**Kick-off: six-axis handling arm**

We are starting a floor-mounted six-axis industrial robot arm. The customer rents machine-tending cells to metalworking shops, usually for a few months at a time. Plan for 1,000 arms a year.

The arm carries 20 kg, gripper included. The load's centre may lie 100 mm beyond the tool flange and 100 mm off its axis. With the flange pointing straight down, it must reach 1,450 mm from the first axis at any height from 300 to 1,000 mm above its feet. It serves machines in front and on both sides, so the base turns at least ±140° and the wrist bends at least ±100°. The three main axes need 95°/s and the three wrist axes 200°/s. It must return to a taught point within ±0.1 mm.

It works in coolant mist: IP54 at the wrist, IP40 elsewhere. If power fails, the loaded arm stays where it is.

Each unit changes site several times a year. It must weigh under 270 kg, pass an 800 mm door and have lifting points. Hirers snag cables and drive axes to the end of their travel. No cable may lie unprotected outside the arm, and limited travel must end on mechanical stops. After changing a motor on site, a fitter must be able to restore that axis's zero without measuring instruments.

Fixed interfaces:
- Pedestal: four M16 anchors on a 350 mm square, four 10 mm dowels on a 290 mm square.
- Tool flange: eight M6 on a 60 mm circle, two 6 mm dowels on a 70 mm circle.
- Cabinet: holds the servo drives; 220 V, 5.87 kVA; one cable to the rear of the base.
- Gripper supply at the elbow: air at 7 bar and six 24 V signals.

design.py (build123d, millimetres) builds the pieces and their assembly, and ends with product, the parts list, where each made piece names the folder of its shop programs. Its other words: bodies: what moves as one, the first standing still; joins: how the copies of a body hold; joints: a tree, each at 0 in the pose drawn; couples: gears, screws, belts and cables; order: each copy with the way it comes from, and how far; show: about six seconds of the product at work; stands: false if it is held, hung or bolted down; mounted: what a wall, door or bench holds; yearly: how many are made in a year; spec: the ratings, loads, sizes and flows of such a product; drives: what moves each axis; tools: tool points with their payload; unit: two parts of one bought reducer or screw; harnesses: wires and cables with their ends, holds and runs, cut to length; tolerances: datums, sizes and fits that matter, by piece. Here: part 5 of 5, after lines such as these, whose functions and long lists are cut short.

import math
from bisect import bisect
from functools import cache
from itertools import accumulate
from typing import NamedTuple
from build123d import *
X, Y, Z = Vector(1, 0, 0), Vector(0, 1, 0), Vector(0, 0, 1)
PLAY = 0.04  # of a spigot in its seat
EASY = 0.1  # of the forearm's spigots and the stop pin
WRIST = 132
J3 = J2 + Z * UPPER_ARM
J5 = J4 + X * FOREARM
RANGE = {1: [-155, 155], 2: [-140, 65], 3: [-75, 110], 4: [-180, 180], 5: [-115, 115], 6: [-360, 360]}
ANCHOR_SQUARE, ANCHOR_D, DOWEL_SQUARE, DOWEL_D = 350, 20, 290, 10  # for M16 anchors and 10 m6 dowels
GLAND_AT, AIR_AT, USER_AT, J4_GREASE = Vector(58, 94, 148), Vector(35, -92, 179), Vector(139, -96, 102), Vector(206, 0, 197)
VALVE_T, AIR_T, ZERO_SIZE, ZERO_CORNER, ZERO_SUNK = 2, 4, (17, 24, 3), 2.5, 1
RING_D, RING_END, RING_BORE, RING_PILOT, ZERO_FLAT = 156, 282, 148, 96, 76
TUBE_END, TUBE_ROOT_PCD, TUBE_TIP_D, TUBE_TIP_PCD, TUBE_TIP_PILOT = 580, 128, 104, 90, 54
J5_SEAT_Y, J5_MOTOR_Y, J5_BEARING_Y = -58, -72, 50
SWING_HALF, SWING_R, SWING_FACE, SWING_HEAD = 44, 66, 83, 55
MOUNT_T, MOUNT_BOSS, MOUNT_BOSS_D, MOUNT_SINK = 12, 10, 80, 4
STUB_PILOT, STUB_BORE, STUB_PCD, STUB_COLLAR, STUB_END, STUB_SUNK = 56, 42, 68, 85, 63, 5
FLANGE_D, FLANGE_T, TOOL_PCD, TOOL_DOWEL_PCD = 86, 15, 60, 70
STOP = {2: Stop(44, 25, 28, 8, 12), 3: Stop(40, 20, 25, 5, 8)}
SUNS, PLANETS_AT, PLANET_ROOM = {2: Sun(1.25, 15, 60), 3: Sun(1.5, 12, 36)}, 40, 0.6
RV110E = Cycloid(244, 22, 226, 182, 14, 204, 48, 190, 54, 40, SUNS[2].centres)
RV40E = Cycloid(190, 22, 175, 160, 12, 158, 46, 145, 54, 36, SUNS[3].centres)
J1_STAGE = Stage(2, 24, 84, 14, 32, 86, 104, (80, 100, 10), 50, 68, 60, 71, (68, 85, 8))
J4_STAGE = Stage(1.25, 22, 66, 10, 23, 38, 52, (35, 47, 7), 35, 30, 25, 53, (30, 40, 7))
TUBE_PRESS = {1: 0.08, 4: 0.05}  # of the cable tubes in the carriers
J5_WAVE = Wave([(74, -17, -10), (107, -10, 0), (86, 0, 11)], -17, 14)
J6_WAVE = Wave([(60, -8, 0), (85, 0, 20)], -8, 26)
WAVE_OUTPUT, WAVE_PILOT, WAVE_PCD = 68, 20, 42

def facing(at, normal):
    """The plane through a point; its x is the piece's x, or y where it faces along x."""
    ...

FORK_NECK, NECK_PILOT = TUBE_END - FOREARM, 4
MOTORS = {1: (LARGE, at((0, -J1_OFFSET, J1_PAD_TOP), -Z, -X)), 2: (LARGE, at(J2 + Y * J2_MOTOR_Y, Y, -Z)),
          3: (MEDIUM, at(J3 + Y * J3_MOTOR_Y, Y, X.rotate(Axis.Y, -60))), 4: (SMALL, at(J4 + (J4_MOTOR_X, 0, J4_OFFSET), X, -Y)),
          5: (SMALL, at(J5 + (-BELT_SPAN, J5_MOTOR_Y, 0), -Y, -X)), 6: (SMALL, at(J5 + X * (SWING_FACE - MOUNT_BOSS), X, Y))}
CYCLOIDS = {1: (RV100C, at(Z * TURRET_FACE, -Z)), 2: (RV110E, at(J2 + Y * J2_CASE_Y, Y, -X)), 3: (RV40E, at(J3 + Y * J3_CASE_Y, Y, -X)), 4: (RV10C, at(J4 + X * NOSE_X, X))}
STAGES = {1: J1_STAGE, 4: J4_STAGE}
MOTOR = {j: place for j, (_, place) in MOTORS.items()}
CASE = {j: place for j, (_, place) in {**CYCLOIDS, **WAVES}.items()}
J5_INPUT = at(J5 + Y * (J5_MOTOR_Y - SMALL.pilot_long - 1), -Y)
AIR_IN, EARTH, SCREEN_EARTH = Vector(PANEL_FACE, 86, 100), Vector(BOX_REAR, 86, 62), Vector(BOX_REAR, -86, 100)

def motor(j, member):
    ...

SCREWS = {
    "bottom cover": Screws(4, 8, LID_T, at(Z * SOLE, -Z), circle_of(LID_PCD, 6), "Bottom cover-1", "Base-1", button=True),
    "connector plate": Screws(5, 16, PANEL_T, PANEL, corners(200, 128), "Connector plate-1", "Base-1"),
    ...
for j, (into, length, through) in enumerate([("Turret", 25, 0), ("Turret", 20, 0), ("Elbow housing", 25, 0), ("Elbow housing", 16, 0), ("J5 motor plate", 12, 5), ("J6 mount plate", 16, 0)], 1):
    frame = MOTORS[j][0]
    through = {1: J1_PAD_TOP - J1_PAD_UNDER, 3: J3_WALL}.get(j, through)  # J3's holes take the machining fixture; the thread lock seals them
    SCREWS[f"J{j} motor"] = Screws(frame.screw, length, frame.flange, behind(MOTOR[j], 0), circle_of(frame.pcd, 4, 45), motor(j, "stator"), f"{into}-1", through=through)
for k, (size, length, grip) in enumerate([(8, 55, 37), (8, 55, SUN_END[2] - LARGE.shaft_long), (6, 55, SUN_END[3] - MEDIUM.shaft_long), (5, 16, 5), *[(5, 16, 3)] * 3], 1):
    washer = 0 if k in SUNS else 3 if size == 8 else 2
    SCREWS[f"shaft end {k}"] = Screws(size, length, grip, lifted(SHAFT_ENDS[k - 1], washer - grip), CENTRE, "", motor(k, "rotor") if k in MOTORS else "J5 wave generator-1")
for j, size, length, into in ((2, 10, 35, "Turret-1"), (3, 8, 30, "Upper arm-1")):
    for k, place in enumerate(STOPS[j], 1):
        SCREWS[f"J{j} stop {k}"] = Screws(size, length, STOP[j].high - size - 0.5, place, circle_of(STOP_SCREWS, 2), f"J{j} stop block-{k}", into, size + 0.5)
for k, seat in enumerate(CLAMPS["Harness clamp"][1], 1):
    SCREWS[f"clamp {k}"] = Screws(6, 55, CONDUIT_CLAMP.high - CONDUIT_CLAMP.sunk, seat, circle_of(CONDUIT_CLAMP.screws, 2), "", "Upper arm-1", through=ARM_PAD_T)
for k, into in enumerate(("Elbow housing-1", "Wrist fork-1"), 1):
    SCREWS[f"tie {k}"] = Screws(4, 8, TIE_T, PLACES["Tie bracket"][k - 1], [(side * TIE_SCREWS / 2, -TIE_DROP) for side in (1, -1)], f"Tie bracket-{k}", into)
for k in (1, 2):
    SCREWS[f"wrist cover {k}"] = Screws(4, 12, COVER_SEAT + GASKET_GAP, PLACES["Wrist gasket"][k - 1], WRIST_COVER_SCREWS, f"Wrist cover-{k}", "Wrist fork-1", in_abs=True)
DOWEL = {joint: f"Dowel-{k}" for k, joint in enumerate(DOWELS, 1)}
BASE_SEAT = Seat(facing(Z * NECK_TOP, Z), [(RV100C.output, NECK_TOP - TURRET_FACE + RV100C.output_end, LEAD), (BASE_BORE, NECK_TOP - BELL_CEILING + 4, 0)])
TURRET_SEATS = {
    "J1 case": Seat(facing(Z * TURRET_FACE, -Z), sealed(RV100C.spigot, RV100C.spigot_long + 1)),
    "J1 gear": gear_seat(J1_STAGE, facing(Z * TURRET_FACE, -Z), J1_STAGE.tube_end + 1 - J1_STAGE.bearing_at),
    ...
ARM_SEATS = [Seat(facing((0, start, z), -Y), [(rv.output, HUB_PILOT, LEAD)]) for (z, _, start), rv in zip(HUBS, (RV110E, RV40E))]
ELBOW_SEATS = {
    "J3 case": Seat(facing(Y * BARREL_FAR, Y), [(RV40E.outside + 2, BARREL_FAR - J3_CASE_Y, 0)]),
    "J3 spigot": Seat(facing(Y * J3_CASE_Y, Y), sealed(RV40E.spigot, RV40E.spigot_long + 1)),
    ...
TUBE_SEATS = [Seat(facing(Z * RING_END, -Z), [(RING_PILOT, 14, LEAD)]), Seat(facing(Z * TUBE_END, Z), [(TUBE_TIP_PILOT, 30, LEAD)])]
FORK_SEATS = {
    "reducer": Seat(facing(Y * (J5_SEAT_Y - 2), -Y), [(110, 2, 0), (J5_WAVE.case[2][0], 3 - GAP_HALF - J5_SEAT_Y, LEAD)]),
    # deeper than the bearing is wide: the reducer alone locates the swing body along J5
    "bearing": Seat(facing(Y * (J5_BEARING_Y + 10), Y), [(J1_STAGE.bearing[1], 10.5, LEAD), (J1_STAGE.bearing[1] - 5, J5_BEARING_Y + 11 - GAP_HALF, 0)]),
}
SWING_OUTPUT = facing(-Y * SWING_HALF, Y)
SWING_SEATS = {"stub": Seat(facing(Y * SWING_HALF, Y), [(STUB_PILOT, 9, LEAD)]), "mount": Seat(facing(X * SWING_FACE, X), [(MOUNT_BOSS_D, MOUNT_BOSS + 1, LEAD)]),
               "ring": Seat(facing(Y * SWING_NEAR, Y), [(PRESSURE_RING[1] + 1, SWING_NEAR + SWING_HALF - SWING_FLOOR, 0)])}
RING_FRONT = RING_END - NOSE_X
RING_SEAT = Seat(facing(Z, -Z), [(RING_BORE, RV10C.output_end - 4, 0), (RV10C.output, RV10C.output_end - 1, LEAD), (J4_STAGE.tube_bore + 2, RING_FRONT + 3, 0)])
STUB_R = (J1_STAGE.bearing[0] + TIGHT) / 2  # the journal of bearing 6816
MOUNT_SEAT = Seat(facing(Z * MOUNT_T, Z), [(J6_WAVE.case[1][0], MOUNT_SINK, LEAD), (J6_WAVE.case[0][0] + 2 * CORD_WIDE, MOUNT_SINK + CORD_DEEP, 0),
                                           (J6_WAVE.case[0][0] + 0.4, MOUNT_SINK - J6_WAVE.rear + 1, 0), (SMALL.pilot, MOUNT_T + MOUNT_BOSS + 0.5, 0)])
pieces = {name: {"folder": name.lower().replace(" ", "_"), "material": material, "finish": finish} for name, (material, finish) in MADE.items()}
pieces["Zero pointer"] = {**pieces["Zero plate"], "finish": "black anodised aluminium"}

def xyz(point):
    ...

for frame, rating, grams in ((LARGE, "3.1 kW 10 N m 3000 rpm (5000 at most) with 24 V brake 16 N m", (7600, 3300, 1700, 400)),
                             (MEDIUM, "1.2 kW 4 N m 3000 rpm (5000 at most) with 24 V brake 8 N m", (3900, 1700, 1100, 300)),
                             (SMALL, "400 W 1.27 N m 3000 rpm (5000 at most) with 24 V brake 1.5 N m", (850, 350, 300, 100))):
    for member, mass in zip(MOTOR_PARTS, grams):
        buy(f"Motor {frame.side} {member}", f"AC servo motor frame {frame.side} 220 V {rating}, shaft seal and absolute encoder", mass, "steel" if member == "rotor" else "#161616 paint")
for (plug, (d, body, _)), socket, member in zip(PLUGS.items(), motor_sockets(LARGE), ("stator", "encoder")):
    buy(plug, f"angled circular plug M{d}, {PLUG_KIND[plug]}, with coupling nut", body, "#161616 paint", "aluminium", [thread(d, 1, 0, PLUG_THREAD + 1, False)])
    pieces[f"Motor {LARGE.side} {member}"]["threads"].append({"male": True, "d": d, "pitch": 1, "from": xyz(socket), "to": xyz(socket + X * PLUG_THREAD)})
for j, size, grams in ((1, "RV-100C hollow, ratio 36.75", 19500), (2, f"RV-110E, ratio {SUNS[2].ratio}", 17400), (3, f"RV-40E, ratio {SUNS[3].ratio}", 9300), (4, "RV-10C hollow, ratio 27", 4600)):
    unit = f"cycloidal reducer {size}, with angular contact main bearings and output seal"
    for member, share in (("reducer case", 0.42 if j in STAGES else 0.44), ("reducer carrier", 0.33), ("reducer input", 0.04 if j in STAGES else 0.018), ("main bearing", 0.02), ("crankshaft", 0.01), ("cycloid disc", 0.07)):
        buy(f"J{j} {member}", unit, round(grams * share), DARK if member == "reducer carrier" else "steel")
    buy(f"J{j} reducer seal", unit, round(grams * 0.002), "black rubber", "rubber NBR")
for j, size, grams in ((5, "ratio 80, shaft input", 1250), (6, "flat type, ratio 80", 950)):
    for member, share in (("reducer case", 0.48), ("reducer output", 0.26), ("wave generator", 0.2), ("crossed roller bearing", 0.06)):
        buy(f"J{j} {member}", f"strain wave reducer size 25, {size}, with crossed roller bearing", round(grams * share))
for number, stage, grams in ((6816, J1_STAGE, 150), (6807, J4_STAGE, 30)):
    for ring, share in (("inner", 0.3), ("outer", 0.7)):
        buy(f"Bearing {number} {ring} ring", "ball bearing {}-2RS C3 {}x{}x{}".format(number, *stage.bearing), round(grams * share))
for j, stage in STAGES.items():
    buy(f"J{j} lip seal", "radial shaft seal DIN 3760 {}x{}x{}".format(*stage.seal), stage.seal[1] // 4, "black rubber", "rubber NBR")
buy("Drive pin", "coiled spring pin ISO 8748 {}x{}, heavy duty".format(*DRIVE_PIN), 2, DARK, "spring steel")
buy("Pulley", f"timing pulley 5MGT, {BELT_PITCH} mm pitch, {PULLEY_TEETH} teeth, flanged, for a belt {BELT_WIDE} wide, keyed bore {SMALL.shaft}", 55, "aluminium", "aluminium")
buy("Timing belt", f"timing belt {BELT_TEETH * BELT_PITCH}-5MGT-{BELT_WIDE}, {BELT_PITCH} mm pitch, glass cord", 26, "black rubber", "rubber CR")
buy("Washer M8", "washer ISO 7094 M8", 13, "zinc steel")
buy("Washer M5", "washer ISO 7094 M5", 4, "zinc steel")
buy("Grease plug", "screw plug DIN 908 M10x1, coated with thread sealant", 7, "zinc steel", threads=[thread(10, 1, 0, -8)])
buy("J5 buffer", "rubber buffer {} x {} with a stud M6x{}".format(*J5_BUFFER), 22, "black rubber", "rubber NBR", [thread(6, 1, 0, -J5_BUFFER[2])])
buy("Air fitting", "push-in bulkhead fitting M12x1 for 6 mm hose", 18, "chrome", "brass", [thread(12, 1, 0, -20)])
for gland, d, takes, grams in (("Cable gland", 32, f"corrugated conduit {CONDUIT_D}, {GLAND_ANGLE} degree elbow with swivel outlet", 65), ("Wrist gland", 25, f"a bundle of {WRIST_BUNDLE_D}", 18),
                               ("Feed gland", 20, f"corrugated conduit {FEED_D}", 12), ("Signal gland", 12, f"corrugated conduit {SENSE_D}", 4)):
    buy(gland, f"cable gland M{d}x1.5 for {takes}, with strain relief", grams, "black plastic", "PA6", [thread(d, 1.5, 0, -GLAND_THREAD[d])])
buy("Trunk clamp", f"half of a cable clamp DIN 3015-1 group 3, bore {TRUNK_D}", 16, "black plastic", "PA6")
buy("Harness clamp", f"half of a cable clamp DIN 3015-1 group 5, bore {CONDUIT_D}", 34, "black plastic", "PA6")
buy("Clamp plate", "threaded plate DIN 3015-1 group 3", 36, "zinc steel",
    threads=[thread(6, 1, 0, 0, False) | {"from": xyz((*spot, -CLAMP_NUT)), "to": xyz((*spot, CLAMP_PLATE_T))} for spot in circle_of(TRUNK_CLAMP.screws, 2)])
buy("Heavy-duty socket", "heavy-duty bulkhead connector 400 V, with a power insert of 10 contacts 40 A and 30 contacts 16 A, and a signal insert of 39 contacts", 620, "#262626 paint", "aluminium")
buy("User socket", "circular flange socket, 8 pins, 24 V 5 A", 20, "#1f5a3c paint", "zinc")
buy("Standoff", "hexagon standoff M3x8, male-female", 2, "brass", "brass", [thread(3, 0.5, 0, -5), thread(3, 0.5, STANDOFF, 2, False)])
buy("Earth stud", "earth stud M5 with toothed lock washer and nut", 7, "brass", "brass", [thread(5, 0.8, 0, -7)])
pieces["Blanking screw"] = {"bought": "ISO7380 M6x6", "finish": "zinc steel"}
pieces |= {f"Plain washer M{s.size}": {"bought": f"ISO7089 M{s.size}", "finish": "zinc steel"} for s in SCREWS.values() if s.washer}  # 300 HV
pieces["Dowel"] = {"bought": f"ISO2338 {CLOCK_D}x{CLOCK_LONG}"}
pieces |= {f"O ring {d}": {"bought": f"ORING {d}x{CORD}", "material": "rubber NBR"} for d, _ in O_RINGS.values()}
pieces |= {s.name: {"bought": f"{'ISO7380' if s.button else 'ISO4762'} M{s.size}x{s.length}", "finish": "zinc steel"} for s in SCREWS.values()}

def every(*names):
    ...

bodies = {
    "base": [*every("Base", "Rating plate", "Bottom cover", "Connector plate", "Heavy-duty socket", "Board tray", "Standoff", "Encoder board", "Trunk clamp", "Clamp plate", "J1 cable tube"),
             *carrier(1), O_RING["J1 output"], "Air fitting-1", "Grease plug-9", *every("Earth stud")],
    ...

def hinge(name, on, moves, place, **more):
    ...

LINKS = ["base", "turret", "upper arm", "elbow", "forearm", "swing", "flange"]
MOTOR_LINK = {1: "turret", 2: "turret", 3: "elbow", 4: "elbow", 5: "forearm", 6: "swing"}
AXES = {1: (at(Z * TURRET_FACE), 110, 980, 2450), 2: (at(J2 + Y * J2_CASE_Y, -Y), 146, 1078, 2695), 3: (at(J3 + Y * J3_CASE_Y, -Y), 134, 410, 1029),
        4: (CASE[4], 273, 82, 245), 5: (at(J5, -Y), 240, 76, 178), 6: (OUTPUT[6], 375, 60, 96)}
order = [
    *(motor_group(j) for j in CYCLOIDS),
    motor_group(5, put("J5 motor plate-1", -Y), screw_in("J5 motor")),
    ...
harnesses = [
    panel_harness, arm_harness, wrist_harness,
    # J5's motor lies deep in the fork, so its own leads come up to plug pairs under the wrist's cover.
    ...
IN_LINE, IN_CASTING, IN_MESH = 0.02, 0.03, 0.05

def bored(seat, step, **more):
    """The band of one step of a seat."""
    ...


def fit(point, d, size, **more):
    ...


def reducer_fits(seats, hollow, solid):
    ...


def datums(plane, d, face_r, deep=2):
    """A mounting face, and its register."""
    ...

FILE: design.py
FITS = {
    "Base": [bored(BASE_SEAT, 0)],
    "Turret": reducer_fits(TURRET_SEATS, 1, 2),
    "Upper arm": [bored(seat, 0) for seat in ARM_SEATS],
    "Elbow housing": reducer_fits(ELBOW_SEATS, 4, 3),
    "J4 output ring": [bored(RING_SEAT, 1), fit(Z * (RING_FRONT + 2), RING_PILOT - EASY, "h7")],
    "Forearm tube": [bored(seat, 0) for seat in TUBE_SEATS],
    "Wrist fork": [bored(FORK_SEATS["reducer"], 1), bored(FORK_SEATS["bearing"], 0, position=IN_CASTING), fit(X * (FORK_NECK - 2), TUBE_TIP_PILOT - EASY, "h7")],
    "Swing body": [fit(Y * (2 - SWING_HALF), WAVE_PILOT, "H7"), bored(SWING_SEATS["stub"], 0, position=IN_LINE), bored(SWING_SEATS["mount"], 0)],
    "Stub shaft": [fit(Z * (SWING_HALF - 2), STUB_PILOT - PLAY, "js6"), fit(Z * (J5_BEARING_Y + 5), 2 * STUB_R, "js6", position=IN_LINE)],
    "J6 mount plate": [bored(MOUNT_SEAT, 0), bored(MOUNT_SEAT, 3, position=IN_LINE), fit(-Z * MOUNT_BOSS / 2, MOUNT_BOSS_D - PLAY, "h7", position=IN_MESH)],
    **{f"J{j} cable tube": [fit(Z * (CYCLOIDS[j][0].output_end - 10), CYCLOIDS[j][0].bore + press, "js6")] for j, press in TUBE_PRESS.items()},
}
DATUMS = {
    "Turret": datums(TURRET_SEATS["J2 spigot"].plane, RV110E.spigot, RV110E.spigot / 2 + 6, 7),
    "Elbow housing": datums(ELBOW_SEATS["J3 spigot"].plane, RV40E.spigot, RV40E.outside / 2, 7),
    "Wrist fork": datums(facing(Y * J5_SEAT_Y, -Y), J5_WAVE.case[2][0], J5_WAVE.case[1][0] / 2),
    "Swing body": datums(SWING_OUTPUT, WAVE_PILOT, WAVE_OUTPUT / 2, -2),
    "Stub shaft": datums(Plane.XY.offset(SWING_HALF), STUB_PILOT - PLAY, STUB_PCD / 2),
    "J6 mount plate": datums(Plane.XY.offset(MOUNT_T - MOUNT_SINK), J6_WAVE.case[1][0], WAVE_OUTPUT / 2 + 1, -2),
}

product = {
    "name": "Six-axis industrial robot arm, 20 kg",
    "yearly": 1000,

    "pieces": pieces,
    "bodies": bodies,
    "joins": [*([f"J{j} cable tube-1", f"J{j} reducer carrier-1", "press"] for j in STAGES),
              ["J1 lip seal-1", "Turret-1", "press"], ["J4 lip seal-1", "Elbow housing-1", "press"], ["Stop sleeve-1", "Stop pin-1", "press"], ["Cable spool-1", "Stub shaft-1", "press"],
              ["Bearing 6816 inner ring-1", "J1 reducer input-1", "press"], ["Bearing 6807 inner ring-1", "J4 reducer input-1", "press"], ["Bearing 6816 inner ring-2", "Stub shaft-1", "press"],
              *([dowel, SCREWS[joint].into, "press"] for joint, dowel in DOWEL.items()),  # m6 in H7, shut in by the link
              *([pin, "J5 reducer output-1", "press"] for pin in every("Drive pin")),
              ["Rating plate-1", "Base-1", "glue"], ["Zero plate-1", "Elbow housing-1", "glue"], ["Zero pointer-1", "J4 output ring-1", "glue"],
              *([ring, block, "glue"] for j in STOP for ring, block in zip(every(f"J{j} buffer"), every(f"J{j} stop block")))],
    # the ranges are the controller's; the buffers of J1, J2, J3 and J5 stand just beyond them
    "joints": [*(hinge(f"J{j}", LINKS[j - 1], LINKS[j], place, range=RANGE[j]) for j, (place, *_) in AXES.items()),
               *(hinge(f"J{j} gear", MOTOR_LINK[j], f"J{j} gear", CASE[j]) for j in STAGES), hinge("J5 input", "forearm", "J5 input", J5_INPUT),
               *(hinge(f"J{j} rotor", MOTOR_LINK[j], f"J{j} rotor", MOTOR[j]) for j in MOTORS)],
    "couples": [
        {"follows": "J1 gear", "drive": "J1", "ratio": 36.75, "between": ["J1 reducer input-1", "J1 reducer carrier-1"], "unit": True},
        {"follows": "J1 rotor", "drive": "J1 gear", "ratio": -J1_STAGE.wheel / J1_STAGE.pinion, "between": ["J1 pinion-1", "J1 centre gear-1"]},
        {"follows": "J2 rotor", "drive": "J2", "ratio": -SUNS[2].ratio, "between": ["J2 reducer input-1", "J2 reducer carrier-1"], "unit": True},
        {"follows": "J3 rotor", "drive": "J3", "ratio": SUNS[3].ratio, "between": ["J3 reducer input-1", "J3 reducer carrier-1"], "unit": True},
        {"follows": "J4 gear", "drive": "J4", "ratio": 27, "between": ["J4 reducer input-1", "J4 reducer carrier-1"], "unit": True},
        {"follows": "J4 rotor", "drive": "J4 gear", "ratio": -J4_STAGE.wheel / J4_STAGE.pinion, "between": ["J4 pinion-1", "J4 centre gear-1"]},
        {"follows": "J5 input", "drive": "J5", "ratio": -80, "between": ["J5 wave generator-1", "J5 reducer output-1"], "unit": True},
        {"follows": "J5 rotor", "drive": "J5 input", "between": ["Pulley-1", "Pulley-2"], "belt": "Timing belt-1"},
        {"follows": "J6 rotor", "drive": "J6", "ratio": -80, "between": ["J6 wave generator-1", "J6 reducer output-1"], "unit": True},
    ],
    "drives": [{"joint": f"J{j}", "by": [motor(j, "stator"), motor(j, "rotor")], "rated": rated, "peak": peak, "speed": speed, "brake": True}
               for j, (_, speed, rated, peak) in AXES.items()],
    "tools": [{"on": "Tool flange-1", "at": xyz(J5 + X * WRIST), "payload_kg": 20}],
    "harnesses": harnesses,
    "order": order,
    "tolerances": {piece: {"general": "ISO 2768-mK", **({"datums": DATUMS[piece]} if piece in DATUMS else {}), "features": fits} for piece, fits in FITS.items()},
    "show": [{"move": {"J1": -50, "J2": -42, "J3": 8, "J5": -56, "J6": 90}, "seconds": 1.3},
             {"move": {"J2": -8, "J3": 14, "J5": -80}, "seconds": 0.9},
             {"move": {"J1": 45, "J2": 15, "J3": 20, "J4": 120, "J5": 60, "J6": -120}, "seconds": 1.6},
             {"move": {"J1": 70, "J2": -50, "J3": 2, "J4": 0, "J5": -42, "J6": 180}, "seconds": 1.4},
             {"move": {f"J{j}": 0 for j in AXES}, "seconds": 1.3}],
    "stands": False,
    "mounted": ["Base-1"],
    # the supply is rated 5.87 kVA, and the wrist IP54
    "spec": {"grams": 230000, "volts": 220, "watts": 5870, "ip": 40, "mates": [["Tool flange-1", f"PCD {TOOL_PCD}"], ["Base-1", f"holes {ANCHOR_SQUARE}"]],
             "flows": [{"of": "air", "bar": 7, "in": xyz(AIR_IN - X * 10), "out": xyz(J3 + AIR_AT - Y * (AIR_T + 10)), "bore": 4}]},
}
